**Kick-off: latent lifting AMR platform**

Our warehouse customers move goods on racks with legs. They want a low robot that drives under a rack, lifts it, carries it away and recharges itself. We plan 300 a year. Our sheet-metal and machine shop builds it, with no dedicated moulds or press tools.

**Racks**
- Opening at least 620 mm wide; underside 270 to 280 mm above the floor. Carry it at least 20 mm clear of the floor.
- Payload 100 kg. Its centre of mass lies within 75 mm fore and aft and 40 mm sideways of the deck's middle, and up to 500 mm above the deck.
- Raise or lower in 10 s at most. The load must stay up if power or any part of the lift's drive fails.

**Driving**
- Dry indoor floors with waves of 7 mm up or down, ramps of 5%, speed 1 m/s. Stop from that speed within 1 m, loaded.
- Length up to 850 mm, mass up to 75 kg, at least 15 mm under the belly. Empty, it turns on the spot in a 950 mm aisle.
- It must see rack legs and low obstacles ahead, and obstacles behind when it reverses.
- One person must be able to push a dead robot away.

**Energy**
- 8 hours on one charge at an average of 70 W.
- The docks exist already: they charge 25.6 V packs with up to 8 A, through two rows of sprung pins 90 and 115 mm above the floor.

**Safety and service**
- Emergency stops to ISO 13850.
- The moving deck must leave no gap that can crush a finger (ISO 13854, 25 mm).
- Wheels and the lift's wearing parts must come out without removing battery or electronics.

---

## What the rack and the floor ask

The lowest rack leaves 270 mm. I set the lowered deck at 245 and the stroke at 60, so it reaches 305 and carries a 280 mm rack 25 mm clear.

I plan for a 60 kg robot, 160 kg loaded. Up 5%, with another 5% for rolling, it needs 160 × 9.81 × 0.10 = 157 N. The lift carries payload and a 10 kg deck: 110 × 9.81 = 1,080 N.

## Main choices

| Question | Option | At the brief's limits | |
|---|---|---|---|
| Grip on waves | Drive wheels fixed to the frame | A hollow under a wheel takes its grip | no |
| | Whole frame on springs | 10 mm of sink under load takes 10 of the 25 mm carry height | no |
| | Frame on four castors, drive wheels on sprung arms | Deck height stays; grip is the same loaded or empty | **yes** |
| Lift | Scissor | Arms at 10° when lowered need 1,080 / tan 10° = 6.1 kN, and fill the battery's place | no |
| | One central column | 981 N at 75 mm puts 74 N·m on one guide, also in the battery's place | no |
| | Four screws at the corners, one belt | Middle stays free; screws turn together | **yes** |
| Covers | Formed plastic | Needs moulds | no |
| | Folded and rolled sheet | Laser and brake | **yes** |

The deck is 750 × 500 mm with 100 mm corners, and sweeps 826 mm when it turns. The battery stands in the middle with the boards above it. The computer is in front and the controls are in the tail.

## Drive wheels that press down by themselves

Each wheel is a bought 24 V, 200 W hub servo with a 170 × 45 tyre. It trails on a 10 mm S355 arm, pivoted 165 mm ahead of the axle and 55 mm above the floor. A coil spring 235 mm behind the pivot gives 116 N. At the tyre that is 116 × 235 / 165 = 165 N, and about 210 N with the wheel's and arm's weight.

Because the pivot is above the floor, pulling ahead loads the tyre and braking unloads it. At a friction of 0.6:
- ahead: 2 × 0.6 × 210 / (1 − 0.2) = 315 N
- braking or reverse: 2 × 0.6 × 210 / (1 + 0.2) = 210 N

Rated torque of 7 N·m gives 2 × 7 / 0.085 = 165 N against the 157 N needed. The 15 N·m peak is more than the tyres can pass on.

The arm swings ±3.2°, so the wheel follows 9 mm up and down. A rubber washer and a buffer stop it. Where the washer is first touched, the tyre is still 5.1 mm from its mudguard.

A 10 mm steel cap clamps each axle's flats from below. The base plate is open under wheel, cap and leads, so a wheel drops out downward once the thin cover round it and the cap are off.

## Four screws that hold the load

The screws are Tr16 × 2. Their lead angle is 2.4°, well under a friction angle of about 7°, so the deck stays up without motor or belt. Beams, posts and nuts add 4 kg, so torque is 1,120 N × 7.5 mm × tan 9.5° = 1.4 N·m for all four. The 100 W gearmotor (10:1) gives 2.9 N·m. At 300 rpm the deck rises 10 mm/s, so the stroke takes 6 s. Angular-contact bearing pairs carry each screw both ways.

The nuts carry two steel beams, 10 mm thick, and each beam carries two 20 mm posts. The posts slide in bronze bushes under the top plate and take the side loads. Each bush housing can shift 1.5 mm to find its post before it is screwed tight. The motor's encoder sets both ends of the stroke. Two inductive switches trip 1 mm beyond them, half way to the hard stops.

The belt runs under the lift plate, round the outside of the battery's tray. One hatch in the belly bares all pulleys and both eccentric idlers, and the belt comes off downward.

## Keeping fingers out

An apron hangs from the deck round the fixed hood, 3.5 mm away. Its sides still lap the hood by 9.5 mm at the upper hard stop. Its ends are tongues that stay behind upstands on the front and rear roofs. Beside the apron the skirts are cut down to 118 mm. Lowered, the apron's sides stop 27 mm above them, and the deck's rim 27 mm above the upstands.

## Materials and processes at 300 a year

| Pieces | Material | Process and what it asks |
|---|---|---|
| Base plate, walls, castor seats, pivot eyes, top plate | S235 | Laser, some bent; mostly welded; tabs locate the eyes |
| Mudguards, hatch, skirts, nose | DC01, 1.5 mm | Laser, most folded or rolled; one thickness |
| Rocker arms | S355 | Laser, welded to turned S235 bosses and cups |
| Lift beams, axle caps | S235 | Laser, zinc plated |
| Carrier rails and cross tubes | S235 tube 40 × 20 × 3 | Sawn, drilled, welded |
| Hood, apron, rear roof | 5052 | Laser, folded |
| Lift plate; axle blocks; housings | 6061 | Laser; milled; turned |
| Posts | C45 | Ground, chromed |
| Deck plate; rim | 6061; 5052 with a 6061 ring | Laser; rolled from 3 mm strip, ends joined by a welded plate, with a laser-cut 4 mm ring welded in. A bent profile in one piece would need an extruder's die |
| Recess tray, camera bezels | ABS | Printed, so no mould |

Bought: hub motors, 80 kg castors, screws with nuts, bearings, belt drive, gearmotor, sensors, computer, drivers, battery and switches.

## Energy, sensing and stopping

The pack is 25.6 V, 25 Ah = 640 Wh. Ninety per cent over 8 hours allows 72 W. Two nickel-plated copper strips in the tail, 10 mm high, meet the dock's pins. An ideal diode keeps the bare strips dead.

A lidar in the slot under the deck scans at 187 mm, where it sees rack legs. Two depth cameras look about 36° outward for low obstacles. The hood blanks the lidar's rear view, so two sonars watch behind.

Two stop buttons sit on the tail's corner flats, 14 mm inside the deck's outline. A safety relay takes torque and brake supply from all drivers. A guarded button, held down, frees the wheel brakes for pushing.

Wheel leads hang in a loop tied to the lift plate, so the arms hardly bend them. Many other bundles are tied under the top plate, clear of the beams. The deck carries no wiring.

## Order of assembly

1. Weld and coat the frame; fit castors and drivers.
2. Pin the arms, press the springs down with their rods, clamp the wheels from below.
3. Build the lift aside, level its nuts on the lower stops, tension the belt and set it in.
4. Battery, motor cables and boards, then the top plate. Run the lift up and only then tighten the bush housings.
5. Computer, lidar and tail; then the other harnesses, nose, hood, carrier and deck.

## Check against the brief

| Target | Verdict |
|---|---|
| Fits 270 × 620; carries 20 clear | Met: 245 × 500; 25 mm |
| Payload 100 kg, off centre | Standing level, the worst post carries about 981 × (1/4 + 40/560 + 75/620) = 434 N. Beams, posts and deck are still to be worked out for that and for braking |
| Length, turning, belly | Met: 750; 826; 20 mm under screw heads |
| Mass 75 kg | 60 kg planned, but the parts as drawn add up to about 66 kg, and second nuts and stronger castors come on top; to be weighed |
| Lift time | Met: 6 s |
| Load stays up | Met if power, motor or belt fails; a stripped nut has no back-up, so that case is missed. Each screw needs a second, unloaded nut to catch the beam; the room for it is to be worked out |
| 5% ramp, 1 m/s | Speed met: 810°/s on an 85 mm radius gives 1.2 m/s. Ramp: 165 N rated for 157 N; the margin is gone if the robot weighs 68 kg, which second nuts and stronger castors may bring it to. How long the motors may give more than 7 N·m is to be worked out; if that is too short for a ramp, they need a higher rating |
| Stop within 1 m | 1² / (2 × 210/160) = 0.4 m level, about 0.6 m down the ramp; to be tested |
| 7 mm waves | Met: 9 mm |
| 8 h at 70 W | 72 W available; thin, to be tested |
| Dock | Met: strips centred at 89.5 and 114.5 mm, 0.5 mm off the pins, and wired for 8 A |
| Sensing | Rack legs ahead: met by the lidar. Low obstacles straight ahead need cameras that see more than 36° to each side: to be tested. Behind only by sonar, to 1.5 m, against about 0.35 m to stop down the ramp, as braking in reverse loads the tyres; whether it picks out thin legs, and ignores those of the carried rack, is to be tested |
| Pushing by hand | To be tested: one hand must hold the button, 146 mm above the floor, while pushing. It works while the pack gives power and both stop buttons are out; missed if the pack has shut itself off, as a charger must then be plugged in. A plug-in push handle with its own battery must free the brakes while it is gripped; its circuit is to be worked out |
| ISO 13850 | Missed from the front: two buttons, both at the rear. A third button must go on the nose, where room is to be found |
| 25 mm finger gaps | Missed at the apron's four corners: with the deck up, a slot 8.5 mm wide is open from the side between the hood and the nose or tail, enough for a slim finger, and the tongue that comes down in it stops only 15 mm above the castor seat. How to close these slots is to be worked out. Between deck and rack, 25 to 35 mm close to nothing at each lift; the buyer must say what keeps hands out there. Elsewhere met: 27 mm between lidar head and recess tray, between the apron's side and the skirt's top, and between rim and upstands. If the lower switch fails, the deck sinks 2 mm further and 25 remain. A recess 18 mm deep instead of 14 would leave 23 mm over the lidar, skirts of one height 14.5 mm under the apron, and a rim 36 mm high instead of 34 only 23 mm on the hard stops |
| Service | Met for wheels and belt, which come out from below with battery and electronics in place; but to unplug a wheel's leads, the deck, its carrier and the hood come off first. Missed in part for the lift's nuts and bushes: deck, hood and top plate must come off, and the cables tied to it. Question to the buyer: may they be changed that way? |

Limits in use, and what stays open:
- **Sills.** With the load centred, a square 5 mm sill holds the front castors back with about 330 N, more than the 315 N of grip; a load further forward makes it worse. It needs a run-up or a ramp.
- **Bends.** With the load 40 mm off centre and 500 mm up, the inner castors go light at about 1.2 m/s². Software must slow the robot in bends.
- **Castors.** If the floor leaves the load on one diagonal, one castor carries 75 to 78 of its 80 kg at a steady speed, for a robot of 60 to 66 kg. Braking in a bend adds to that and is to be tested. The 80 kg castors miss this: it needs 140 kg ones, since with a robot at the brief's 75 kg all four together carry 175 × 9.81 − 2 × 210 / 1.2 = 1,367 N, or 139 kg, under braking; their plates and height are to be checked.
- **Upper stop.** If a switch fails under an empty deck, the lift pushes the top plate with about 2.1 kN. That case is to be tested.

The model that follows still lacks second nuts, stronger castors, the nose button, the push handle and closed slots at the apron's corners. They must be in it before I release it, and the buyer must have answered on the lift's nuts and bushes and on hands between deck and rack.

design.py (build123d, millimetres) builds the pieces and their assembly, and ends with product, the parts list, where each made piece names the folder of its shop programs. Its other words: bodies: what moves as one, the first standing still; joins: how the copies of a body hold; joints: a tree, each at 0 in the pose drawn; stops: copies that meet at the end of a range; couples: gears, screws, belts and cables; rolls: how it runs on the floor; springs: their two ends; order: each copy with the way it comes from, and how far; show: about six seconds of the product at work; along: threaded on before the wire is fixed; carries: the load of its use; yearly: how many are made in a year; spec: the ratings, loads, sizes and flows of such a product; drives: what moves each axis; tools: tool points with their payload; harnesses: wires and cables with their ends, holds and runs, cut to length. Part 1 of 4:

FILE: design.py
"""Latent lifting AMR platform: two hub wheels on sprung rockers, four castors and a deck on four lead screws. The front is toward -y."""
import math

from build123d import *


# Deck
DECK_W, DECK_L, DECK_R, HEIGHT = 500, 750, 100, 245
DECK_T = 4
DECK_Z = HEIGHT - DECK_T
RIM_H, RIM_STEP, RIM_T = 34, 4, 3  # on the lift's lower stops the rim is still 25 over the roofs' upstands
SHELF_W, SHELF_T = 18, 4
RIM_SEAM_X, RIM_SEAM, JOINER = 50, 0.4, (60, 20, 2)
RECESS_W, RECESS_L, RECESS_R = 132, 46, 5
RECESS_DEEP, RECESS_WALL, RECESS_FLOOR = 14, 14, 2  # on the lift's lower stops its floor is still 25 over the lidar
DECK_FRONT = RIM_STEP - DECK_L / 2
DECK_FIX_Y = 180
RIVET_HOLE, RIVET_SINK = 7, 0.6
RIM_FIX_IN, RIM_FIX_X = 11.5, 111
RAIL_W, RAIL_H, RAIL_T, RAIL_R, RAIL_L = 40, 20, 3, 4, 640
RAIL_HOLE, RAIL_ACCESS = 11, 18  # wide enough for the posts as they stand

# Covers
SKIN, SEAM = 1.5, 0.5
BODY_X, BODY_Y, SKIRT_R = 240, 367, 95
SKIRT_Z, SILL_Z, LEDGE_Z, ROOF_Z = 73, 118, 130.5, 167  # the skirts end at the sill beside the deck's shroud, 25 under it on the lift's lower stops
NOSE_X, NOSE_Y, SHOULDER_X, SHOULDER_Y = 62, 335, 171, 255
NICK_X, NICK_D = (-17, -3.5), 2.5
LEDGE_FIX_X, LEDGE_FIX_Y = 141, 350
COVER_PLAY = 1  # a side, between the covers and the frame
SKIRT_FIX = [(25, 90), (185, 90)]  # y, z on the skirts' springy legs
TAIL_Z, TAIL_CORNER, TAIL_R, TAIL_FLANGE = 177, 110, 40, 28  # the corners are cut back until the deck overhangs the stop buttons
HOOD_Y, HOOD_POST, HOOD_SIDE, HOOD_LOW = 200, 10, 12, 115
HOOD_WINDOW, HOOD_HATCH = (222, 256), (236, 286)
SHROUD_GAP, SHROUD_Z, SHROUD_FIX_X = 3.5, (145, 236.5), (25, 100)  # raised, its sides still lap the hood by 9.5
TONGUE_X, TONGUE_Z, UPSTAND_Z = 235, 119, 184  # its ends never leave the roofs' upstands, and these stay 25 under the rim, to ISO 13854
SHROUD_Y = HOOD_Y + SHROUD_GAP
COVER_Y = SHROUD_Y + SKIN + SHROUD_GAP
CROSS_Y = SHROUD_Y + SKIN + RAIL_W / 2
VENT_Z, VENT_PITCH, VENTS = 176, 10, 7

# Sensors
CAMERA_Z = 148
BEZEL_W, BEZEL_H, BEZEL_R, BEZEL_DROP, BEZEL_GAP = 78, 32, 3, 0.5, 0.6
WINDOW_W, WINDOW_H = 51, 12
LENSES = [(19, 9, 9), (9, 6.5, 6.5), (0, 8.5, 8.5), (-9, 4.5, 9.5), (-19, 8.5, 8.5)]  # along, width, height
FOOT_FIX_U, FOOT_FIX_W = 43, 7
CAMERA_W, CAMERA_H, CAMERA_T, CAMERA_BACK = 60, 18, 14, 17
CAMERA_FIX, BEZEL_FIX, FOOT_W, FOOT_TOE = 22.5, 34.5, 98, 14
LIDAR_W, LIDAR_HEAD_D, LIDAR_Y, LIDAR_CORNER = 55.5, 40, -305.3, 23.5
LIDAR_Z, LIDAR_BASE_H, LIDAR_HEAD_H, LIDAR_FIX = 147, 22, 29, 21
LIDAR_LEG_X, LIDAR_BRACKET_L = 55, 52

# Castors
CASTOR_X, CASTOR_Y, CASTOR_W = 126, 270, 32
CASTOR_D, CASTOR_H, CASTOR_TRAIL, CASTOR_T, CASTOR_RACE = 75, 100, 30, 2.5, 9
CASTOR_PLATE, CASTOR_HOLES = (77, 67), (61.5, 51.5)

# Frame
CLEARANCE, PLATE, SEAT_T, BRACKET_T = 24, 4, 4, 2
FLOOR_Z = CLEARANCE + PLATE
SEAT_Z = CASTOR_H + SEAT_T
FRAME_X, FRAME_Y, TOP_Z = BODY_X - SKIN - COVER_PLAY, 197, 205
WALL_X = FRAME_X - PLATE
SEAT_INSET = BODY_X - WALL_X
HOOD_Z = TOP_Z + HOOD_POST + SKIN
WING_Y, WING_Z, FLANGE_X = 238, (76, 110), 211
GUSSET_X, GUSSET_L, GUSSET_T, GUSSET_TIP = 49, 115, 3, 8
LEDGE_POST, TAIL_POST = LEDGE_Z - SKIN - SEAT_Z, TAIL_Z - 2 * SKIN - SEAT_Z
TOP_WINDOW = (250, 256)
AXLE_WAY_X, GUARD_X, GUARD_Y, HEAD_WAY = 116, (113, 236), 113, 12
BELT_WAY = [(100, 125), (112, 137), (133, 137), (133, 173), (114, 173), (107, 185), (70, 185), (60, 175)]  # a quarter of the belly's opening
HATCH = [(112, 118), (147, 118), (147, 194)]  # a quarter of its cover
TIE_Y, TIE_SIDE_X, TIE_SIDE_Y = 155, (165, 183, 201), (86, 0, -86)
TIE_MID_X, TIE_MID_Y, TIE_CROSS_X, TIE_CROSS_Y = 136, (-10, 50), 145, (54, 81, 108)
TIE_CUT_OUT = (-TIE_CROSS_X, TIE_CROSS_Y[2])
TIE_FRONT_X, TIE_REAR_X = (-48, -22, 22, 48), (-62, -42, 45)
TIE_SEAT_Y, TIE_TAIL_X, TIE_TAIL_Y = 220, (-82, -60, 60), 275
TIE_ANTENNA, TIE_LAN, TIE_WHEEL, TIE_RELEASE = (174, -258), (183, -220), (117, -98), (40, 305)

# Drive wheels and rockers
# The frame stands on its four castors. Each drive wheel trails on a rocker, whose spring presses it on the floor with 210 N:
# at a friction of 0.6 the two pull 310 N ahead and brake with 210 N, and the loaded robot takes 160 N up 5%
TRACK, WHEEL_D, WHEEL_W, HUB_D = 410, 170, 45, 140
AXLE_Z = WHEEL_D / 2
AXLE_D, AXLE_FLATS, AXLE_L, COLLAR_D = 16, 14, 78, 20
PIVOT_Y, PIVOT_Z, ROCK = -165, 55, 3.2  # the wheel follows the floor 9 above and below the castors' plane
ARM_X, ARM_T, ARM_EYE, ARM_KNEE, ARM_WAIST, ARM_TAIL = 164, 10, 21, -105, (42, 70), (45.1, 62)  # waist and tail: sole and top
BLOCK_W, BLOCK_L, BLOCK_LOW, BLOCK_TOP, BLOCK_FIX = 30, 84, -21, 6.7, (32, 7)
BLOCK_X = ARM_X - BLOCK_W / 2
CAP_L, CAP_T, CAP_FIX = 56, 10, (7, 18)
PIN_D, PIN_L, PIN_THREAD = 12, 50, (10, 16)  # ISO 7379 shoulder screw
BUSH_D, BUSH_L, BUSH_FLANGE, BUSH_FLANGE_T = 18, 20, 24, 3
BOSS_D, BOSS_L, END_PLAY = 28, 36, 0.3
BOSS_X = ARM_X - 17
EYE_W, EYE_TAB, INNER_EYE_T, OUTER_EYE_T = 24, 14, 6, 10
INNER_EYE_X, OUTER_EYE_X = BOSS_X - BUSH_FLANGE_T - END_PLAY - INNER_EYE_T, BOSS_X + BOSS_L + BUSH_FLANGE_T + END_PLAY
PIVOT_NOTCH = (3, 22)
SPRING_X, SPRING_Y = 155, 70
SPRING_D, SPRING_WIRE, SPRING_COILS, SPRING_FREE, SPRING_L = 32, 2.8, 13, 130, 70  # 1.9 N/mm: 116 N as fitted, 90 to 141 N over the travel
CUP_D, CUP_H, CUP_FLOOR, CUP_BORE = 40, 8, 5, 18
SPRING_Z = ARM_TAIL[1] + CUP_FLOOR
ROD_D, ROD_GUIDE_D, ROD_HEAD_D, ROD_HEAD_T, ROD_SHANK, ROD_THREAD = 14, 25, 34, 5, 56.8, (6, 15)
ROD_L = SPRING_Z + SPRING_L + ROD_HEAD_T - FLOOR_Z
BUMP_D, BUMP_T = 24, 4
BUFFER_D, BUFFER_T, BUFFER_AT = 20, 5, (165, 43)
WELL_RISE = 15  # room over tyre and axle: both stay clear while the bump washer is squeezed
WELL_X, WELL_Y, WELL_Z, WELL_R = 179, 92, WHEEL_D + WELL_RISE, 85

# Lift
STROKE, OVERRUN, SLIDE_PLAY = 60, 2, 0.04
SCREW_X, POST_X, BEAM_Y = 95, 140, 155
SCREW_D, LEAD, SCREW_L, JOURNAL_D, JOURNAL_L, DRIVE_D = 16, 2, 121, 12, 27, 10  # ISO 2902 Tr16 x 2: at 2.4 degrees it holds the load by itself
NUT_D, NUT_L, NUT_FLANGE, NUT_FLATS, NUT_FLANGE_T, NUT_PCD = 28, 42, 48, 40, 10, 38
BEARING_D, BEARING_H = 28, 16  # a pair of 7001
HOUSING_D, HOUSING_H, HOUSING_BORE, HOUSING_PCD, SPIGOT_D, SPIGOT_H, RETAINER_T = 56, 19, 23, 44, 28, 2, 5
STANDOFF_H = 30
LIFT_W, LIFT_L, LIFT_T = 260, 378, 5
LIFT_Z = FLOOR_Z + STANDOFF_H
LIFT_TOP = LIFT_Z + LIFT_T
SHOULDER_Z = LIFT_TOP + HOUSING_H
BEAM_Z, BEAM_T, BEAM_FLAG = 104, 10, 20
POST_D, POST_Z, RAIL_Z = 20, BEAM_Z + BEAM_T, DECK_Z - RAIL_H
POST_FLATS, POST_FLAT_L = 17, 10
GUIDE_FLOAT = 1.5  # each housing finds its own post before it is screwed tight
GUIDE_D, GUIDE_FLANGE, GUIDE_FLANGE_T, GUIDE_PCD, GUIDE_BORE, GUIDE_BUSH_D, GUIDE_BUSH_L = 34, 54, 6, 44, 22, 26, 25
GUIDE_H = TOP_Z - POST_Z - STROKE - OVERRUN  # its lower face is the upper hard stop
MOTOR_Y, MOTOR_W, MOTOR_H, GEARBOX_D, GEARBOX_H, MOTOR_PCD = 98, 57, 140, 56, 50, 44
PITCH, TEETH, BELT_W, BELT_LAND, BELT_BACK = 5, 20, 9, 0.57, 1.17  # HTD 5M
PITCH_R = PITCH * TEETH / (2 * math.pi)
PULLEY_Z, PULLEY_HUB, PULLEY_FACE, PULLEY_RIM, SHAFT_FLAT = 32, 8, 11, 1.5, 4.5
SET_TURNS = (0, 90)
BELT_Z = PULLEY_Z + PULLEY_HUB + PULLEY_RIM + PULLEY_FACE / 2
IDLER_X, IDLER_Y, IDLER_D = 38, 83.1, 30
IDLER_BORE, IDLER_THROW, IDLER_FLATS, IDLER_HEX = 17, 3.5, 19, 6  # turned from below, the two eccentrics take up or give 13 of belt
SENSOR_Y, SENSOR_SIZE, SENSOR_FIX, SENSOR_SPOT = -185, (14, 30, 8), (4, 8), -8

# Battery, boards and units
BATTERY, BATTERY_Y = (166, 175, 125), -35.5
BATTERY_Z = FLOOR_Z + SKIN
BATTERY_PLAY, BATTERY_LIP, BATTERY_WAY = 0.5, 13, 3.5
STRAP_Y, STRAP_W, STRAP_Z, STRAP_FIX_X, TRAY_FIX_X, TRAY_FIX_Y = (-95, 39), 46, 158, 97, 74, 16
STRAP_FOOT_Z, STRAP_TOE_X = LIFT_TOP + SKIN, STRAP_FIX_X + 8
PAD_T, PAD_Y = 5, -8  # sponge, squeezed 30%
TRAY, TRAY_Y, TRAY_Z = (216, 186), -31, STRAP_Z + BRACKET_T
BOARD_POST, BOARD_T = 8, 1.6
BOARD_Z = TRAY_Z + BOARD_POST
POWER_BOARD, POWER_Y = (200, 100), 0
FUSE_PEG, FUSE_PEG_D = (-77.25, 23.6), 2.4
CONTROL_BOARD, CONTROL_Y = (130, 56), -93
DRIVER, DRIVER_Y, DRIVER_Z, DRIVER_FIX = (76, 102, 30), 135, 100, (26, 44)
RESISTOR_Z, RESISTOR_FIX, EAR_T = 110, [(-11, -20), (11, 20)], 2.5
RESISTOR, CUT_OUT = (15, 50, 16), (15, 20, 10)
COMPUTER, COMPUTER_Y, COMPUTER_FIX = (100, 86, 36), -277, (38, 32)
SPEAKER_AT, SPEAKER_FIX = (-126, -226), 25
SAFETY, SAFETY_Y, SAFETY_FIX = (90, 64, 23), 256, 35
ANTENNA_X, ANTENNA_Y, ANTENNA_STUD = 190, 248, (12, 9)
PANEL_Z = 146
STOP_DEEP, STOP_HIGH, STOP_HEAD_D, STOP_PLATE_D, STOP_HOLE = 47, 32, 40, 60, 22.3  # IEC 60947-5-1
STOP_ROW = 7  # the stop circuit's terminals lie so far above the middle, the brake release's so far below
INLET_X, RELEASE_X, SWITCH_X, RESET_X, LAN_X = -66, -35, 0, 35, 66
SONAR_X, SONAR_D, SONAR_L = 99, 18, 30
STRIP, STRIP_PITCH, STRIP_FIX, STRIP_SINK = (80, 10, 4), 25, 30, 1
INSULATOR, INSULATOR_FIX, CHARGE_Z = (116, 48, 5), (51, 16), 102
CHARGE_WAY_X = -55

CLEAR = {3: 3.4, 4: 4.5, 5: 5.5, 6: 6.6, 8: 9}  # ISO 273, medium
COARSE = {3: 0.5, 4: 0.7, 5: 0.8, 6: 1, 8: 1.25, 10: 1.5}
CLINCH = {3: (4.2, 6.3, 1.5), 4: (5.4, 7.9, 2), 6: (8.7, 11, 4)}  # self-clinching nuts: shank, body, height
CLINCH_POST = {3: 4.2, 4: 7.1}  # self-clinching standoffs: barrel
KEYS = {3: 2, 4: 2.5, 5: 3, 6: 4}
LOW = (Align.CENTER, Align.CENTER, Align.MIN)
HIGH = (Align.CENTER, Align.CENTER, Align.MAX)
SIDES = (-1, 1)


def pair(x, y=0):
    return [(-x, y), (x, y)]


def four(x, y, about=(0, 0)):
    return [(about[0] + i * x, about[1] + j * y) for j in SIDES for i in SIDES]


def ring(d, count, start=0, about=(0, 0)):
    turns = [math.radians(start + 360 * k / count) for k in range(count)]
    return [(about[0] + d / 2 * math.cos(a), about[1] + d / 2 * math.sin(a)) for a in turns]


def fore_and_aft(spots):
    return [(end * y, z) for end in SIDES for y, z in spots]


def quartered(quarter, r):
    """An outline that is alike on both sides and at both ends, from its rear right quarter, with rounded corners."""
    half = quarter + [(-x, y) for x, y in quarter[::-1]]
    with BuildSketch() as outline:
        Polygon(*half, *[(-x, -y) for x, y in half], align=None)
        fillet(outline.vertices(), r)
    return outline.sketch


def facet(side):
    """The middle of a camera facet: x along it, y up, z outward."""
    run, rise = SHOULDER_X - NOSE_X, NOSE_Y - SHOULDER_Y
    return Plane((side * (NOSE_X + run / 2), rise / 2 - NOSE_Y, CAMERA_Z), (run, side * rise, 0), (side * rise, -run, 0))


def corner(side):
    """The middle of one of the tail's corner flats: x along it, y up, z outward."""
    return Plane((side * (BODY_X - TAIL_CORNER / 2), BODY_Y - TAIL_CORNER / 2, PANEL_Z), (-1, side, 0), (side, 1, 0))


# Hole patterns that two pieces share
SCREWS = four(SCREW_X, BEAM_Y)
POSTS = four(POST_X, BEAM_Y)
CASTORS = four(CASTOR_X, CASTOR_Y)
CASTOR_FIX = [p for at in CASTORS for p in four(CASTOR_HOLES[0] / 2, CASTOR_HOLES[1] / 2, at)]
SPRINGS = pair(SPRING_X, SPRING_Y)
LIFT_FIX = four(123, 182) + four(123, 128)  # all outside the belt's loop
HOUSING_FIX = [p for at in SCREWS for p in ring(HOUSING_PCD, 4, 0, at)]
NUT_FIX = [p for at in SCREWS for p in ring(NUT_PCD, 4, 45, at)]
GUIDE_FIX = [p for at in POSTS for p in ring(GUIDE_PCD, 4, 45, at)]
IDLER_FIX = pair(IDLER_X + IDLER_THROW, IDLER_Y)
MOTOR_FIX = ring(MOTOR_PCD, 4, 45, (0, MOTOR_Y))
TOP_FIX = four(219, 25) + four(219, 75) + four(219, 180)
HOOD_FIX = four(180, 186) + pair(183, -32)
HOOD_HATCH_FIX = four(100, 136)
LEDGE_FIX = pair(LEDGE_FIX_X, -LEDGE_FIX_Y)
TAIL_FIX = pair(122, LEDGE_FIX_Y) + pair(220, 228)
GUARD_FIX = four(122, 60) + four(215, 106)
HATCH_SCREWS = four(106, 70) + four(140, 138) + four(40, 182)
STRAP_FIX = [p for y in STRAP_Y for p in pair(STRAP_FIX_X, y)]
TRAY_FIX = [p for y in STRAP_Y for p in pair(TRAY_FIX_X, y + TRAY_FIX_Y)]  # beside the boards, so that the tray lifts off with them
POWER_HOLES = [*four(95, 45), (0, 45), (0, -45)]
CONTROL_HOLES = four(60, 23)
BOARD_FIX = [(x, y + POWER_Y) for x, y in POWER_HOLES] + [(x, y + CONTROL_Y) for x, y in CONTROL_HOLES]
SENSOR_FOOT_FIX = pair(7, SENSOR_Y + 14)
SENSOR_Z = [z - SENSOR_SPOT for z in (BEAM_Z - OVERRUN / 2, POST_Z + STROKE + OVERRUN / 2)]  # the beam's edge trips them half way to the hard stops
LIDAR_FOOT_FIX = four(LIDAR_LEG_X + 12, 14, (0, LIDAR_Y))
FOOT_FIX = [tuple(facet(side).from_local_coords((u, 0, FOOT_FIX_W)))[:2] for side in SIDES for u in (-FOOT_FIX_U, FOOT_FIX_U)]
RIM_FIX = [*pair(RIM_FIX_X, RIM_FIX_IN - DECK_L / 2), *pair(DECK_W / 2 - RIM_FIX_IN), (0, DECK_L / 2 - RIM_FIX_IN)]
RECESS_FIX = pair(73, -349) + pair(35, -318)
DECK_FIX = four(POST_X, DECK_FIX_Y)
LANES = {TIE_SIDE_X[1]: TIE_SIDE_Y, **{side * TIE_SIDE_X[0]: TIE_SIDE_Y[:2] for side in SIDES},  # network, sonars and antennas: x, and the y of each tie
         **{side * TIE_SIDE_X[2]: TIE_SIDE_Y[::2] for side in SIDES}}
TIES = {  # bridges for cable ties: for bundles that run along y, and along x
    "Top plate": ([(x, -TIE_Y) for x in TIE_FRONT_X] + [(x, TIE_Y) for x in TIE_REAR_X] + [p for y in TIE_MID_Y for p in pair(TIE_MID_X, y)]
                  + [(x, y) for x, ties in LANES.items() for y in ties],
                  [p for y in TIE_CROSS_Y for p in pair(TIE_CROSS_X, -y)] + [(TIE_CROSS_X, y) for y in TIE_CROSS_Y[1:]] + [TIE_CUT_OUT]),
    "Front seat": ([TIE_LAN, *pair(TIE_SIDE_X[2], -TIE_SEAT_Y)], pair(*TIE_ANTENNA)),
    "Rear seat": ([(x, TIE_SEAT_Y) for x in (*LANES, *TIE_TAIL_X)] + [(x, TIE_TAIL_Y) for x in TIE_TAIL_X[:2]], [TIE_RELEASE]),
    "Lift plate": (pair(*TIE_WHEEL), [])}
DRIVERS = [(-1, -DRIVER_Y), (1, -DRIVER_Y), (1, DRIVER_Y)]  # side and y: left wheel, right wheel, lift
BAND_LINE = [(-BODY_X, -COVER_Y), (-BODY_X, -SHOULDER_Y), (-SHOULDER_X, -SHOULDER_Y), (-NOSE_X, -NOSE_Y),
             (NOSE_X, -NOSE_Y), (SHOULDER_X, -SHOULDER_Y), (BODY_X, -SHOULDER_Y), (BODY_X, -COVER_Y)]
TAIL_LINE = [(BODY_X, COVER_Y), (BODY_X, BODY_Y - TAIL_CORNER), (BODY_X - TAIL_CORNER, BODY_Y),
             (TAIL_CORNER - BODY_X, BODY_Y), (-BODY_X, BODY_Y - TAIL_CORNER), (-BODY_X, COVER_Y)]

# The belt's wheels in the order it meets them: centre and pitch radius, negative where it runs on its back
BELT_WHEELS = [(SCREWS[0], PITCH_R), (SCREWS[1], PITCH_R), (SCREWS[3], PITCH_R), ((IDLER_X, IDLER_Y), -IDLER_D / 2 - BELT_BACK),
               ((0, MOTOR_Y), PITCH_R), ((-IDLER_X, IDLER_Y), -IDLER_D / 2 - BELT_BACK), (SCREWS[2], PITCH_R)]


def beside(points, by):
    """The polyline that runs `by` to the left of this one."""
    ways = [(Vector(b) - Vector(a)).normalized() for a, b in zip(points, points[1:])]
    lefts = [Vector(-w.Y, w.X) for w in ways]
    return [tuple(Vector(p) + (a + b) * (by / (1 + a.dot(b))))[:2] for p, a, b in zip(points, lefts[:1] + lefts, lefts + lefts[-1:])]


def folded(middle, t, r=None):
    """The section of a sheet that is bent along this middle line, with an inside radius of r or one thickness."""
    r = r or t
    left, right = beside(middle, t / 2), beside(middle, -t / 2)
    with BuildSketch() as section:
        Polygon(*right, *left[::-1], align=None)
        for k in range(1, len(middle) - 1):
            a, b, c = (Vector(p) for p in middle[k - 1:k + 2])
            inner, outer = (left, right) if (b - a).cross(c - b).Z > 0 else (right, left)
            fillet(section.vertices().sort_by_distance((*inner[k], 0))[0], r)
            fillet(section.vertices().sort_by_distance((*outer[k], 0))[0], r + t)
    return section.sketch


def hat(leg_x, toe_x, high):
    """The section of a bracket with two feet on y = 0 and its top face at y = high."""
    low, top = BRACKET_T / 2, high - BRACKET_T / 2
    return folded([(-toe_x, low), (-leg_x, low), (-leg_x, top), (leg_x, top), (leg_x, low), (toe_x, low)], BRACKET_T)


def holes(spots, d, plane=Plane.XY, deep=None):
    """Holes in the piece that is being built: right through, or so deep on each side of the plane."""
    with Locations(*[plane.location * Pos(*p) for p in spots]):
        Cylinder(d / 2, 2 * (deep or DECK_L), mode=Mode.SUBTRACT)


def sunk_holes(spots, size, z):
    """Clearance holes with countersinks for ISO 10642 heads."""
    with Locations(*[(*p, z) for p in spots]):
        CounterSinkHole(CLEAR[size] / 2, 1.12 * size, counter_sink_angle=90)


def tapped_blind(spots, size, deep, plane):
    """Threads so deep under the plane, in holes that are drilled three pitches further."""
    core, drilled = (size - COARSE[size]) / 2, deep + 3 * COARSE[size]
    with Locations(*[plane.location * Pos(*p) for p in spots]):
        Cylinder(size / 2, deep, align=HIGH, mode=Mode.SUBTRACT)
        Cylinder(core, drilled, align=HIGH, mode=Mode.SUBTRACT)


def tie_bridges(name):
    """Two slots at each of this piece's places for a cable tie."""
    along, across = TIES[name]
    with BuildSketch() as slots:
        with Locations(*along, *[Pos(*p) * Rot(0, 0, 90) for p in across]), Locations(*pair(5)):
            SlotOverall(10, 5, rotation=90)
    extrude(slots.sketch, HEIGHT, mode=Mode.SUBTRACT)


def vents():
    """Air outlets over the drivers, too narrow for a finger."""
    with BuildSketch(Plane.YZ) as slots:
        with Locations(*pair(DRIVER_Y, VENT_Z)), GridLocations(VENT_PITCH, 0, VENTS, 1):
            SlotOverall(24, 4, rotation=90)
    extrude(slots.sketch, DECK_W, both=True, mode=Mode.SUBTRACT)


def sockets(table):
    """The mouths of a bought unit's sockets."""
    for kind, at, out, row in table.values():
        with Locations(Plane(at, row, out)):
            Box(*PLUGS[kind], align=HIGH, mode=Mode.SUBTRACT)


X, Y, Z = (1, 0, 0), (0, 1, 0), (0, 0, 1)
LEFT, FRONT, DOWN = (-1, 0, 0), (0, -1, 0), (0, 0, -1)
PLUGS = {"XT60": (16, 8.7, 8), "XT30": (10.7, 5.7, 6), "Mini-Fit 2x3": (14.3, 10.1, 9), "Micro-Fit 2x4": (13.4, 7.4, 6), "Micro-Fit 2x1": (7.4, 4.4, 6),
         "JST XH 2": (7.8, 6.2, 5), "JST XH 3": (10.3, 6.2, 5), "JST XH 4": (12.8, 6.2, 5), "JST XH 5": (15.3, 6.2, 5), "JST XH 6": (17.8, 6.2, 5),
         "USB-A": (13, 5.5, 12), "USB-C": (9, 3.4, 6.5), "RJ45": (12, 6.9, 13), "SMA": (6, 6, 4)}

# Sockets, in the unit's own coordinates: plug, mouth, way out, way along the pins
BATTERY_SOCKETS = {"power": ("XT60", (-68, BATTERY[1] / 2, 108), Y, X), "data": ("JST XH 3", (-BATTERY[0] / 2, -22, 112), LEFT, Y)}
DRIVER_SOCKETS = {"power": ("XT30", (0, DRIVER[1] / 2, 12), Y, X), "can": ("JST XH 3", (22, DRIVER[1] / 2, 12), Y, X),
                  "safety": ("JST XH 5", (-22, DRIVER[1] / 2, 12), Y, X),
                  "motor": ("Mini-Fit 2x3", (0, -15, DRIVER[2]), Z, X), "encoder": ("Micro-Fit 2x4", (0, -1, DRIVER[2]), Z, X)}
COMPUTER_SOCKETS = {"power": ("Micro-Fit 2x1", (36, COMPUTER[1] / 2, 5), Y, X), "host": ("JST XH 3", (12, COMPUTER[1] / 2, 5), Y, X),
                    "lidar": ("JST XH 4", (-10, COMPUTER[1] / 2, 16), Y, X), "speaker": ("JST XH 2", (-36, COMPUTER[1] / 2, 10), Y, X),
                    "left camera": ("USB-A", (-COMPUTER[0] / 2, 15, 20), LEFT, Y), "right camera": ("USB-A", (COMPUTER[0] / 2, 15, 20), X, Y),
                    "left antenna": ("SMA", (-COMPUTER[0] / 2, 19, 8), LEFT, Y), "right antenna": ("SMA", (COMPUTER[0] / 2, 19, 8), X, Y),
                    "network": ("RJ45", (COMPUTER[0] / 2, 33, 10), X, Y)}
SAFETY_SOCKETS = {"left stop": ("JST XH 4", (-36, -20, SAFETY[2]), Z, Y), "right stop": ("JST XH 4", (36, -20, SAFETY[2]), Z, Y),
                  "reset": ("JST XH 2", (3, 24, SAFETY[2]), Z, X), "link": ("JST XH 6", (20, 20, SAFETY[2]), Z, Y)}
ANTENNA_SOCKETS = {"jack": ("SMA", (0, 0, -ANTENNA_STUD[1]), DOWN, X)}
CAMERA_SOCKETS = {"usb": ("USB-C", (0, 0, -CAMERA_BACK), DOWN, X)}
LAN_SOCKETS = {"outer": ("RJ45", (0, 0, 3), Z, X), "inner": ("RJ45", (0, 0, -27), DOWN, X)}


# ---------------------------------------------------------------- frame

def make_base_plate():
    with BuildPart() as plate:
        with BuildSketch():
            Rectangle(2 * WALL_X, 2 * FRAME_Y)
            add(quartered(BELT_WAY, 6), mode=Mode.SUBTRACT)  # bares the pulleys and idlers: the belt comes off downward, round the battery's tray
            with Locations(*pair(WALL_X)):  # each wheel drops out with its axle and leads
                RectangleRounded(2 * (WALL_X - WELL_X), WHEEL_D + 6, 5, mode=Mode.SUBTRACT)
            with Locations(*pair((AXLE_WAY_X + TRACK / 2) / 2)):
                RectangleRounded(TRACK / 2 - AXLE_WAY_X, CAP_L + 4, 12, mode=Mode.SUBTRACT)
            for x, t in ((INNER_EYE_X, INNER_EYE_T), (OUTER_EYE_X, OUTER_EYE_T)):  # for the pivot eyes' tabs
                with Locations(*pair(x + t / 2, PIVOT_Y)):
                    Rectangle(t + 0.2, EYE_TAB + 0.2, mode=Mode.SUBTRACT)
        extrude(amount=PLATE)
        holes(LIFT_FIX, CLEAR[5])
        holes(SPRINGS, CLEAR[6])
        holes(GUARD_FIX + HATCH_SCREWS, 4)
    return plate.part


def make_wheel_guard():
    """Closes the floor round the right tyre, and turned about, round the left."""
    with BuildPart() as guard:
        with BuildSketch():
            with Locations((sum(GUARD_X) / 2, 0)):
                RectangleRounded(GUARD_X[1] - GUARD_X[0], 2 * GUARD_Y, 6)
            with Locations((TRACK / 2, 0)):
                RectangleRounded(WHEEL_W + 6, 146, 4, mode=Mode.SUBTRACT)
        extrude(amount=SKIN)
        holes([p for p in GUARD_FIX if p[0] > 0], CLEAR[4])
        holes([(SPRING_X, end * SPRING_Y) for end in SIDES], HEAD_WAY)  # passes the spring rod's screw
    return guard.part


def make_mudguard():
    """The arch that keeps a tyre's spray out of the bay."""
    y, z = WELL_Y + SKIN / 2, WELL_Z + SKIN / 2
    section = folded([(-y, FLOOR_Z), (-y, z), (y, z), (y, FLOOR_Z)], SKIN, WELL_R)
    with BuildPart() as arch:
        extrude(Plane.YZ * section, WALL_X - WELL_X, X)
    return arch.part


def make_well_cheek():
    """Closes a mudguard inboard; the axle rises into its slot."""
    with BuildPart() as cheek:
        with BuildSketch(Plane.YZ) as outline:
            with Locations((0, FLOOR_Z)):
                Rectangle(2 * (WELL_Y + SKIN), WELL_Z + SKIN - FLOOR_Z, align=LOW[1:])
            fillet(outline.vertices().group_by(Axis.Y)[-1], WELL_R + SKIN)
            SlotOverall(2 * (AXLE_Z + WELL_RISE) + COLLAR_D, COLLAR_D + 10, rotation=90, mode=Mode.SUBTRACT)
        extrude(amount=SKIN / 2, both=True)
    return cheek.part


def make_belt_hatch():
    with BuildPart() as hatch:
        extrude(quartered(HATCH, 6), SKIN, Z)
        holes(HATCH_SCREWS, CLEAR[4])
        holes(LIFT_FIX, HEAD_WAY)  # the lift's screws stay in when the hatch is off
    return hatch.part


def make_side_wall():
    """Stands with its inner face on x = 0. Both walls have the same holes."""
    section = folded([(PLATE / 2, CLEARANCE), (PLATE / 2, TOP_Z - PLATE / 2), (FLANGE_X - WALL_X, TOP_Z - PLATE / 2)], PLATE)
    with BuildPart() as wall:
        extrude(Plane.XZ * section, FRAME_Y, both=True)
        with BuildSketch(Plane.YZ), Locations((0, sum(WING_Z) / 2)):  # wings brace the seats
            RectangleRounded(2 * WING_Y, WING_Z[1] - WING_Z[0], 4)
        extrude(amount=PLATE)
        holes(fore_and_aft(SKIRT_FIX), 4, Plane.YZ)
        with Locations(Plane.YZ):  # the drivers are screwed on from outside
            sunk_holes(fore_and_aft(four(*DRIVER_FIX, (DRIVER_Y, DRIVER_Z))), 4, PLATE)
        holes([(-DRIVER_Y - u, RESISTOR_Z + v) for u, v in RESISTOR_FIX], 3, Plane.YZ)
        vents()
        holes([(x - WALL_X, y) for x, y in TOP_FIX if x > 0], 4)
    return wall.part


def tail_outline(inset):
    """The tail in plan, so far inside its skin."""
    with BuildSketch() as outline:
        Polygon(*beside(TAIL_LINE, inset), align=None)
        fillet(outline.vertices().filter_by(lambda v: v.Y > COVER_Y + 1), TAIL_R + SKIN - inset)
    return outline.sketch


def seat_section(end):
    """The cross wall and the shelf over the castors, in one bend; the shelf closes the skirt from below."""
    wall_y, shelf_z, tip_y = end * (FRAME_Y - SEAT_T / 2), SEAT_Z - SEAT_T / 2, end * (BODY_Y - SEAT_INSET)
    return Plane.YZ * folded([(wall_y, FLOOR_Z), (wall_y, shelf_z), (tip_y, shelf_z)], SEAT_T)


def make_front_seat():
    with BuildPart() as seat:
        extrude(seat_section(-1), WALL_X, both=True)
        with BuildSketch():
            RectangleRounded(2 * WALL_X, 2 * (BODY_Y - SEAT_INSET), SKIRT_R - SEAT_INSET)
        extrude(amount=SEAT_Z, mode=Mode.INTERSECT)
        holes([p for p in CASTOR_FIX if p[1] < 0], CLINCH[6][0])
        holes(LEDGE_FIX, CLEAR[6])
        holes([*four(*COMPUTER_FIX, (0, COMPUTER_Y)), SPEAKER_AT, *ring(18, 6, 0, SPEAKER_AT)], CLEAR[4])
        holes(LIDAR_FOOT_FIX + ring(2 * SPEAKER_FIX, 2, 0, SPEAKER_AT), 4)
        tie_bridges("Front seat")
    return seat.part


def make_rear_seat():
    with BuildPart() as seat:
        extrude(seat_section(1), WALL_X, both=True)
        with BuildSketch():
            add(tail_outline(SEAT_INSET))
            Rectangle(2 * WALL_X, 2 * COVER_Y)
            with Locations((CHARGE_WAY_X, BODY_Y)):  # passes the charging strips' wires
                RectangleRounded(40, 60, 10, mode=Mode.SUBTRACT)
        extrude(amount=SEAT_Z, mode=Mode.INTERSECT)
        holes([p for p in CASTOR_FIX if p[1] > 0], CLINCH[6][0])
        holes(TAIL_FIX, CLEAR[6])
        holes(pair(SAFETY_FIX, SAFETY_Y), CLEAR[4])
        tie_bridges("Rear seat")
    return seat.part


def make_seat_gusset():
    """Braces a shelf against its cross wall, just inside the castor's swing; the inside of their bend is the origin."""
    low = FLOOR_Z - CASTOR_H
    with BuildPart() as gusset:
        with BuildSketch(Plane.YZ) as outline:
            Polygon((GUSSET_TIP, 0), (0, -GUSSET_TIP), (0, low), (GUSSET_TIP, low), (GUSSET_L, -GUSSET_TIP), (GUSSET_L, 0), align=None)
            fillet(outline.vertices().filter_by(lambda v: v.X > 1 and v.Y < -1), 5)
        extrude(amount=GUSSET_T / 2, both=True)
    return gusset.part


def pan(half_x, half_y, side_h, end_h, way):
    """A sheet on z = 0 with four flanges, folded up (way 1) or down (-1), and open, relieved corners. Sizes are outside."""
    mid, relief = SKIN / 2, 2 * SKIN + 1
    across = folded([(mid - half_x, way * side_h), (mid - half_x, way * mid), (half_x - mid, way * mid), (half_x - mid, way * side_h)], SKIN)
    along = folded([(mid - half_y, way * end_h), (mid - half_y, way * mid), (half_y - mid, way * mid), (half_y - mid, way * end_h)], SKIN)
    with BuildPart() as box:
        extrude(Plane.XZ * across, half_y - relief, both=True)
        extrude(Plane.YZ * along, half_x - relief, both=True)
        root = relief + 1  # past the reliefs the flanges reach on to the corners
        with Locations(*[(side * (half_x - mid), 0, way * (root + side_h) / 2) for side in SIDES]):
            Box(SKIN, 2 * half_y, side_h - root)
        with Locations(*[(0, end * (half_y - mid), way * (root + end_h) / 2) for end in SIDES]):
            Box(2 * (half_x - SKIN - 0.4), SKIN, end_h - root)
    return box.part


def make_battery_tray():
    """Hangs through the lift plate's window, inside the belt's loop; the straps' screws hold its flanges."""
    x, y = (size / 2 + BATTERY_PLAY + SKIN / 2 for size in BATTERY[:2])
    low, top = SKIN / 2, LIFT_TOP + SKIN / 2 - FLOOR_Z
    across = folded([(-STRAP_TOE_X, top), (-x, top), (-x, low), (x, low), (x, top), (STRAP_TOE_X, top)], SKIN)
    along = folded([(-y, BATTERY_LIP), (-y, low), (y, low), (y, BATTERY_LIP)], SKIN)
    with BuildPart() as tray:
        extrude(Plane.XZ * across, y - 2.5 * SKIN, both=True)
        extrude(Plane.YZ * along, x - 2.5 * SKIN, both=True)
        holes([(u, v - BATTERY_Y) for u, v in STRAP_FIX], CLEAR[4])
    return tray.part


def make_top_plate():
    with BuildPart() as plate:
        with BuildSketch():
            RectangleRounded(2 * (WALL_X - PLATE), 2 * FRAME_Y, 6)
            RectangleRounded(*TOP_WINDOW, 15, mode=Mode.SUBTRACT)
            with Locations(*four(190, DRIVER_Y)):  # the drivers come out through these
                RectangleRounded(DRIVER[2] + 6, DRIVER[0] + 4, 5, mode=Mode.SUBTRACT)
        extrude(amount=PLATE)
        tie_bridges("Top plate")
        holes(POSTS, GUIDE_BORE + 2 * GUIDE_FLOAT)
        holes(GUIDE_FIX, 4 + 2 * GUIDE_FLOAT)
        holes(TOP_FIX, CLEAR[4])
        holes(HOOD_FIX, CLINCH_POST[4])
    return plate.part


# ---------------------------------------------------------------- rockers

def make_rocker_arm():
    """Trails from its boss. Its head carries the axle block, and its tail the spring's cup; the tail's sole meets the buffer at full droop."""
    head, top, chin, neck, tip = BLOCK_L / 2, AXLE_Z - BLOCK_LOW, AXLE_Z - BLOCK_TOP, CAP_L / 2 + 2, SPRING_Y + CUP_D / 2
    eye = [(PIVOT_Y + i * ARM_EYE, PIVOT_Z + j * ARM_EYE) for i, j in ((0.5, 1), (-0.5, 1), (-1, 0.5), (-1, -0.5), (-0.5, -1), (0.5, -1))]
    with BuildPart() as arm:
        with BuildSketch(Plane.YZ) as outline:
            Polygon(*eye, (ARM_KNEE + 5, ARM_WAIST[0]), (6 - head, chin), (neck, chin), (neck, ARM_TAIL[0]), (tip, ARM_TAIL[0]), (tip, ARM_TAIL[1]),
                    (head + 4, ARM_TAIL[1]), (head + 4, top), (-head, top), (ARM_KNEE - 5, ARM_WAIST[1]), (PIVOT_Y + 1.2 * ARM_EYE, ARM_WAIST[1]), align=None)
            fillet(outline.vertices(), 5)
            SlotOverall(2 * AXLE_Z + COLLAR_D + 1, COLLAR_D + 1, rotation=90, mode=Mode.SUBTRACT)
        extrude(amount=ARM_T / 2, both=True)
        holes([(PIVOT_Y, PIVOT_Z)], BOSS_D + 0.2, Plane.YZ)
        holes(pair(BLOCK_FIX[0], AXLE_Z + BLOCK_FIX[1]), 8, Plane.YZ)
    return arm.part


def make_rocker_boss():
    return eased_ring(BUSH_D, BOSS_D, BOSS_L)


def make_spring_cup():
    """Welded on the arm's tail; it swings clear round the rod."""
    bore, seat, outer = CUP_BORE / 2, SPRING_D / 2 + 0.5, CUP_D / 2
    return turned((bore, 0), (outer, 0), (outer, CUP_H), (seat + 0.5, CUP_H), (seat, CUP_H - 0.5), (seat, CUP_FLOOR), (bore, CUP_FLOOR))


def make_spring_rod():
    """Stands on the base plate. Its head holds the spring down, and its shoulder backs the bump washer."""
    shank, guide, head, under = ROD_D / 2, ROD_GUIDE_D / 2, ROD_HEAD_D / 2, ROD_L - ROD_HEAD_T
    with BuildPart() as rod:
        add(turned((0, 0), (shank - 0.5, 0), (shank, 0.5), (shank, ROD_SHANK), (guide - 0.5, ROD_SHANK), (guide, ROD_SHANK + 0.5), (guide, under),
                   (head, under), (head, ROD_L - 0.5), (head - 0.5, ROD_L), (0, ROD_L)))
        tapped_blind([(0, 0)], *ROD_THREAD, Plane.YX)
    return rod.part


def make_wheel_spring():
    return tube(SPRING_D - 2 * SPRING_WIRE, SPRING_D, SPRING_L)


def pivot_eye(t, bore):
    """About the pivot; its tab stands in the base plate."""
    with BuildPart() as eye:
        with BuildSketch(Plane.YZ):
            Circle(EYE_W / 2)
            Rectangle(EYE_W, PIVOT_Z - FLOOR_Z, align=HIGH[1:])
            Rectangle(EYE_TAB, PIVOT_Z - CLEARANCE - SEAM, align=HIGH[1:])
        extrude(amount=t / 2, both=True)
        holes([(0, 0)], bore, Plane.YZ)
    return eye.part


def make_inner_pivot_eye():
    return pivot_eye(INNER_EYE_T, PIN_D + 0.2)


def make_outer_pivot_eye():
    return pivot_eye(OUTER_EYE_T, PIN_THREAD[0])


def make_axle_block():
    """About the axle, which runs along x; fitted groove down. The axle's flat stands 0.3 proud, so that the cap clamps."""
    with BuildPart() as block:
        with BuildSketch(Plane.XY.offset(BLOCK_LOW)):
            RectangleRounded(BLOCK_W, BLOCK_L, 3)
        extrude(amount=BLOCK_TOP - BLOCK_LOW)
        holes(pair(BLOCK_FIX[0], -BLOCK_FIX[1]), CLEAR[8], Plane.YZ)
        with Locations((0, 0, -AXLE_FLATS / 2)):
            Box(BLOCK_W, AXLE_D + 0.2, AXLE_D, align=LOW, mode=Mode.SUBTRACT)
        tapped_blind(four(*CAP_FIX), 5, 12, Plane.XY.offset(BLOCK_TOP))
    return block.part


def make_axle_cap():
    """Its four screws are tightened to 2.5 N m."""
    with BuildPart() as cap:
        with BuildSketch():
            RectangleRounded(BLOCK_W, CAP_L, 3)
        extrude(amount=CAP_T)
        holes(four(*CAP_FIX), CLEAR[5])
    return cap.part


def turned(*profile):
    """A body of revolution about z, from points (radius, z)."""
    with BuildPart() as body:
        with BuildSketch(Plane.XZ):
            Polygon(*profile, align=None)
        revolve(axis=Axis.Z)
    return body.part


def tube(bore, outside, length):
    with BuildPart() as sleeve:
        with BuildSketch():
            Circle(outside / 2)
            Circle(bore / 2, mode=Mode.SUBTRACT)
        extrude(amount=length)
    return sleeve.part


# ---------------------------------------------------------------- lift

def make_lift_plate():
    with BuildPart() as plate:
        with BuildSketch():
            RectangleRounded(LIFT_W, LIFT_L, 6)
            with Locations((0, BATTERY_Y)):
                RectangleRounded(BATTERY[0] + 2 * BATTERY_WAY, BATTERY[1] + 2 * BATTERY_WAY, 4, mode=Mode.SUBTRACT)
            with Locations(*pair(LIFT_W / 2)):  # passes the axle blocks' screws, and the leads when a wheel is dropped
                RectangleRounded(LIFT_W - 2 * AXLE_WAY_X, BLOCK_L, 6, mode=Mode.SUBTRACT)
            with Locations(*pair(LIFT_W / 2, PIVOT_Y)):  # for the pivot screws' heads
                RectangleRounded(2 * PIVOT_NOTCH[0], PIVOT_NOTCH[1], 2.5, mode=Mode.SUBTRACT)
        extrude(amount=LIFT_T)
        holes([*SCREWS, (0, MOTOR_Y)], SPIGOT_D + 0.4)
        holes(HOUSING_FIX + MOTOR_FIX + LIFT_FIX, CLEAR[5])
        holes(STRAP_FIX + SENSOR_FOOT_FIX, 4)
        holes(IDLER_FIX, CLINCH[6][0])
        tie_bridges("Lift plate")
    return plate.part


def make_bearing_housing():
    bore, seat, spigot, outer, floor = HOUSING_BORE / 2, BEARING_D / 2, SPIGOT_D / 2, HOUSING_D / 2, HOUSING_H - BEARING_H
    with BuildPart() as housing:
        add(turned((bore, -SPIGOT_H), (spigot - 0.5, -SPIGOT_H), (spigot, 0.5 - SPIGOT_H), (spigot, 0), (outer, 0), (outer, HOUSING_H - 0.5),
                   (outer - 0.5, HOUSING_H), (seat + 0.5, HOUSING_H), (seat, HOUSING_H - 0.5), (seat, floor), (bore, floor)))
        holes(ring(HOUSING_PCD, 4), CLEAR[5])
    return housing.part


def make_bearing_cap():
    with BuildPart() as cap:
        add(tube(HOUSING_BORE, HOUSING_D, RETAINER_T))
        holes(ring(HOUSING_PCD, 4), 5)
    return cap.part


def make_lift_beam():
    """Lies on two lead nuts and carries two posts; the lobes in its middle are flags for the limit switches."""
    quarter = [(POST_X + 15, 13), (SCREW_X + 20, 24), (SCREW_X - 20, 24), (SCREW_X - 40, 12), (22, 12), (14, BEAM_FLAG)]
    with BuildPart() as beam:
        extrude(quartered(quarter, 5), BEAM_T, Z)
        holes(pair(SCREW_X), NUT_D + 0.6)
        holes([p for at in pair(SCREW_X) for p in ring(NUT_PCD, 4, 45, at)], 5)
        holes(pair(POST_X), CLEAR[8])
    return beam.part


def make_guide_post():
    """A spanner holds it by the flats while the carrier's screw is turned."""
    length = RAIL_Z - POST_Z
    with BuildPart() as post:
        Cylinder((POST_D - SLIDE_PLAY) / 2, length, align=LOW)
        chamfer(post.edges().filter_by(GeomType.CIRCLE), 0.6)
        tapped_blind([(0, 0)], 8, 16, Plane.XY.offset(length))
        tapped_blind([(0, 0)], 8, 16, Plane.YX)
        with Locations(*[(side * (POST_FLATS + POST_D) / 2, 0, length) for side in SIDES]):
            Box(POST_D, POST_D, POST_FLAT_L, align=HIGH, mode=Mode.SUBTRACT)
    return post.part


def make_guide_housing():
    """Hangs from its flange's top face at z = 0."""
    bore, seat, body, flange, low = GUIDE_BORE / 2, GUIDE_BUSH_D / 2, GUIDE_D / 2, GUIDE_FLANGE / 2, -GUIDE_H
    with BuildPart() as housing:
        add(turned((seat + 0.5, low), (body - 0.5, low), (body, low + 0.5), (body, -GUIDE_FLANGE_T), (flange, -GUIDE_FLANGE_T), (flange, 0),
                   (bore, 0), (bore, low + GUIDE_BUSH_L), (seat, low + GUIDE_BUSH_L), (seat, low + 0.5)))
        holes(ring(GUIDE_PCD, 4, 45), 4)
    return housing.part


def make_switch_bracket():
    """The switches sit on y = 0, the foot on z = 0."""
    mid = BRACKET_T / 2
    section = folded([(22, mid), (-mid, mid), (-mid, SENSOR_Z[1] + 16 - LIFT_TOP)], BRACKET_T)
    with BuildPart() as bracket:
        extrude(Plane.YZ * section, 13, both=True)
        holes([(x, y - SENSOR_Y) for x, y in SENSOR_FOOT_FIX], CLEAR[4])
        with BuildSketch(Plane.XZ), Locations(*[p for z in SENSOR_Z for p in pair(SENSOR_FIX[0], z + SENSOR_FIX[1] - LIFT_TOP)]):  # slots to set the switches
            SlotCenterToCenter(6, CLEAR[3], rotation=90)
        extrude(amount=BRACKET_T, mode=Mode.SUBTRACT)
    return bracket.part


# ---------------------------------------------------------------- deck

def box_tube(length):
    with BuildPart() as bar:
        with BuildSketch(Plane.XZ):
            RectangleRounded(RAIL_W, RAIL_H, RAIL_R)
            RectangleRounded(RAIL_W - 2 * RAIL_T, RAIL_H - 2 * RAIL_T, RAIL_R - RAIL_T, mode=Mode.SUBTRACT)
        extrude(amount=length / 2, both=True)
    return bar.part


def make_carrier_rail():
    top, bottom = Plane.XY.offset(RAIL_H / 2), Plane.XY.offset(-RAIL_H / 2)
    with BuildPart() as rail:
        add(box_tube(RAIL_L))
        holes([(0, -BEAM_Y), (0, BEAM_Y)], RAIL_HOLE, bottom, RAIL_T)
        holes([(0, -BEAM_Y), (0, BEAM_Y)], RAIL_ACCESS, top, RAIL_T)  # the posts' screws go in through these
        with Locations(*[(0, end * DECK_FIX_Y, RAIL_H / 2) for end in SIDES]):  # rivet nuts, their heads sunk flush
            CounterSinkHole(RIVET_HOLE / 2, RIVET_HOLE / 2 + RIVET_SINK, RAIL_T + 1, 90)
    return rail.part

def make_carrier_cross_tube():
    with BuildPart() as cross:
        add(box_tube(2 * POST_X - RAIL_W))
        holes([(0, 0)], 4.5, Plane.XY.offset(-RAIL_H / 2), RAIL_T)  # vent for welding
        holes([p for x in SHROUD_FIX_X for p in pair(x)], 4, Plane.YZ.offset(RAIL_W / 2), RAIL_T)
    return cross.part


def make_deck_shroud():
    """One half of the apron that rides round the hood, so that the deck opens no gap over it for a finger.
    Its ends reach down as tongues, whose edges stay behind the roofs' upstands over the whole stroke."""
    x, y = FRAME_X + SHROUD_GAP + SKIN / 2, SHROUD_Y + SKIN / 2
    section = folded([(SEAM / 2, -y), (x, -y), (x, y), (SEAM / 2, y)], SKIN)
    with BuildPart() as shroud:
        extrude(Plane.XY.offset(TONGUE_Z) * section, SHROUD_Z[1] - TONGUE_Z, Z)
        with BuildSketch(Plane.XZ) as outline:  # the side ends above the skirts
            Polygon((0, TONGUE_Z), (TONGUE_X, TONGUE_Z), (TONGUE_X, SHROUD_Z[0]), (DECK_W, SHROUD_Z[0]), (DECK_W, HEIGHT), (0, HEIGHT), align=None)
            fillet(outline.vertices().group_by(Axis.X)[1], 3)
        extrude(amount=COVER_Y, both=True, mode=Mode.INTERSECT)
        with BuildSketch(Plane.XZ), Locations((POST_X, RAIL_Z + RAIL_H)):
            RectangleRounded(RAIL_W + 10, 2 * RAIL_H + 6, RAIL_R)
        extrude(amount=COVER_Y, both=True, mode=Mode.SUBTRACT)
        holes([(x, RAIL_Z + RAIL_H / 2) for x in SHROUD_FIX_X], CLEAR[4], Plane.XZ)
        vents()
    return shroud.part


def make_deck_plate():
    with BuildPart() as plate:
        with BuildSketch():
            RectangleRounded(DECK_W - 2 * RIM_STEP, DECK_L - 2 * RIM_STEP, DECK_R - RIM_STEP)
            with Locations((0, DECK_FRONT)):
                RectangleRounded(RECESS_W, 2 * RECESS_L, RECESS_R, mode=Mode.SUBTRACT)
        extrude(amount=DECK_T)
        sunk_holes(DECK_FIX, 5, DECK_T)
        sunk_holes(RIM_FIX + RECESS_FIX, 3, DECK_T)
    return plate.part


# The rim's section: inward from its face, up from the deck's top
RIM_PROFILE = [(0, -RIM_H), (RIM_T, -RIM_H), (RIM_T, 0), (0.8, 0), (0, -0.8)]


def make_deck_rim():
    """One length of strip, rolled round the deck, with its ends meeting at the rear."""
    x, y = DECK_W / 2, DECK_L / 2
    start = (RIM_SEAM_X - RIM_SEAM / 2, y)
    with BuildPart() as rim:
        with BuildLine() as path:
            FilletPolyline(start, (-x, y), (-x, -y), (x, -y), (x, y), (start[0] + RIM_SEAM, y), radius=DECK_R)
        with BuildSketch(Plane((*start, 0), FRONT, LEFT)):
            Polygon(*RIM_PROFILE, align=None)
        sweep(path=path.wire())
    return rim.part


def make_rim_shelf():
    """A ring, welded into the rim, that the deck plate's edge lies on."""
    with BuildPart() as shelf:
        with BuildSketch():
            for inset, mode in ((RIM_T, Mode.ADD), (SHELF_W, Mode.SUBTRACT)):
                RectangleRounded(DECK_W - 2 * inset, DECK_L - 2 * inset, DECK_R - inset, mode=mode)
        extrude(amount=SHELF_T)
        holes(RIM_FIX, 3)
    return shelf.part


def make_rim_joiner():
    """Welded inside across the rim's ends, while a jig holds them in line."""
    return case(JOINER, 2)


def make_recess_tray():
    """The pocket under the deck's notch; its top is z = 0, and a tongue covers the rim's shelf."""
    front, back = SHELF_W + 0.5 - DECK_L / 2, DECK_FRONT + RECESS_L
    inner = front + 2.5
    with BuildPart() as tray:
        with BuildSketch(), Locations((0, (front + back + RECESS_WALL) / 2)):
            RectangleRounded(RECESS_W + 2 * RECESS_WALL, back + RECESS_WALL - front, 4)
        extrude(amount=-RECESS_DEEP - RECESS_FLOOR)
        with BuildSketch(), Locations((0, (inner + back) / 2)):
            RectangleRounded(RECESS_W, back - inner, RECESS_R)
        extrude(amount=-RECESS_DEEP, mode=Mode.SUBTRACT)
        with Locations((0, (DECK_FRONT + inner) / 2)):
            Box(RECESS_W - 1, inner - DECK_FRONT, 1.6, align=LOW)
        with Locations(*RECESS_FIX):  # for heat-set inserts
            Cylinder(2, 6, align=HIGH, mode=Mode.SUBTRACT)
    return tray.part


# ---------------------------------------------------------------- covers

def make_front_skirt():
    x, y = BODY_X - SKIN / 2, BODY_Y - SKIN / 2
    section = folded([(-x, -SEAM / 2), (-x, -y), (x, -y), (x, -SEAM / 2)], SKIN, SKIRT_R - SKIN)
    with BuildPart() as skirt:
        extrude(section, LEDGE_Z - SKIRT_Z, Z)
        with BuildSketch(Plane.YZ), Locations((0, SILL_Z - SKIRT_Z)):
            RectangleRounded(2 * COVER_Y, HEIGHT, 4, align=LOW[1:])
        extrude(amount=BODY_X, both=True, mode=Mode.SUBTRACT)
        holes([(-y, z - SKIRT_Z) for y, z in SKIRT_FIX], CLEAR[4], Plane.YZ)
    return skirt.part


def make_rear_skirt():
    """Rises to a tail that carries the controls, and a stop button on each corner flat."""
    line = [(BODY_X, SEAM / 2), *TAIL_LINE[1:-1], (-BODY_X, SEAM / 2)]
    section = folded(beside(line, SKIN / 2), SKIN, TAIL_R)
    with BuildPart() as skirt:
        extrude(Plane.XY.offset(SKIRT_Z) * section, TAIL_Z - SKIN - SKIRT_Z, Z)
        with BuildSketch(Plane.YZ), Locations((0, SILL_Z)):
            RectangleRounded(2 * COVER_Y, HEIGHT, 4, align=LOW[1:])
        extrude(amount=BODY_X, both=True, mode=Mode.SUBTRACT)
        holes(SKIRT_FIX, CLEAR[4], Plane.YZ)
        for side in SIDES:
            holes([(0, 0)], STOP_HOLE, corner(side), 2 * SKIN)
        with BuildSketch(Plane.XZ):  # the controls' holes are 0.2 to 0.4 over, for the powder
            with Locations((0, CHARGE_Z)):
                RectangleRounded(STRIP[0] + 4, STRIP_PITCH + 16, 4)
            with Locations((SWITCH_X, PANEL_Z)):
                Rectangle(28.7, 22.2)
            for x, d in ((INLET_X, 20.3), (RELEASE_X, 16.2), (RESET_X, 16.2), (LAN_X, 20.3), *pair(SONAR_X, SONAR_D + 0.3)):
                with Locations((x, PANEL_Z)):
                    Circle(d / 2)
        extrude(amount=-BODY_Y, mode=Mode.SUBTRACT)
        holes(four(*INSULATOR_FIX, (0, CHARGE_Z)), CLINCH[3][0], Plane.XZ)
    return skirt.part


def make_front_ledge():
    """Welded flush into the skirt; the band stands on its inner edge."""
    edge, x = beside(BAND_LINE, SKIN)[1:-1], BODY_X - SKIN
    with BuildPart() as ledge:
        with BuildSketch():
            RectangleRounded(2 * x, 2 * (BODY_Y - SKIN), SKIRT_R - SKIN)
            Polygon((-x, -BODY_Y), (x, -BODY_Y), *edge[::-1], align=None, mode=Mode.INTERSECT)
        extrude(amount=SKIN)
        holes(LEDGE_FIX, CLEAR[6])
        holes(FOOT_FIX, 3)  # the tips of the camera brackets' screws stand out of these
    return ledge.part


def make_rear_ledge():
    """Welded flush into the tail's top; the roof lies on it."""
    flange = folded(beside(TAIL_LINE, SKIN + TAIL_FLANGE / 2), TAIL_FLANGE, TAIL_R - TAIL_FLANGE)
    with BuildPart() as ledge:
        extrude(flange, SKIN, Z)
        holes(TAIL_FIX, CLEAR[6])
    return ledge.part


def make_front_band():
    """The faceted wall, with notches round the bezels."""
    section = folded(beside(BAND_LINE, SKIN / 2), SKIN)
    top = BEZEL_H / 2 - BEZEL_DROP + BEZEL_GAP
    with BuildPart() as wall:
        extrude(section, ROOF_Z - LEDGE_Z, Z)
        for side in SIDES:
            with BuildSketch(facet(side)), Locations((0, top - BEZEL_H - LEDGE_Z)):
                RectangleRounded(BEZEL_W + 2 * BEZEL_GAP, 2 * BEZEL_H, BEZEL_R + BEZEL_GAP)
            extrude(amount=2 * SKIN, both=True, mode=Mode.SUBTRACT)
        holes([(x, ROOF_Z - LEDGE_Z) for x in NICK_X], NICK_D, Plane.XZ)  # drains for the lidar's well
    return wall.part


def roof_blank(end, half_x, top):
    """A roof's sheet on z = 0, with its inner edge folded up before the shroud."""
    y = end * (COVER_Y + SKIN / 2)
    section = folded([(end * BODY_Y, SKIN / 2), (y, SKIN / 2), (y, UPSTAND_Z - top + SKIN)], SKIN)
    with BuildPart() as blank:
        extrude(Plane.YZ * section, half_x, both=True)
        fillet(blank.edges().filter_by(Axis.Y).group_by(Axis.Z)[-1], 4)
    return blank.part


def make_front_roof():
    with BuildPart() as roof:
        add(roof_blank(-1, BODY_X - SKIN, ROOF_Z))
        with BuildSketch() as outline:
            Polygon(*beside(BAND_LINE, SKIN), align=None)
            fillet(outline.vertices().filter_by(lambda v: v.Y < -COVER_Y - 1), 2 * SKIN)
            with Locations((0, LIDAR_Y - 5)):
                RectangleRounded(LIDAR_W + 1, LIDAR_W + 11, 2.5, mode=Mode.SUBTRACT)
        extrude(amount=HEIGHT, mode=Mode.INTERSECT)
    return roof.part


def make_rear_roof():
    with BuildPart() as roof:
        add(roof_blank(1, BODY_X, TAIL_Z))
        extrude(tail_outline(0), HEIGHT, Z, mode=Mode.INTERSECT)
        holes(TAIL_FIX, CLEAR[6])
        holes(pair(ANTENNA_X, ANTENNA_Y), ANTENNA_STUD[0] + 0.4)
    return roof.part
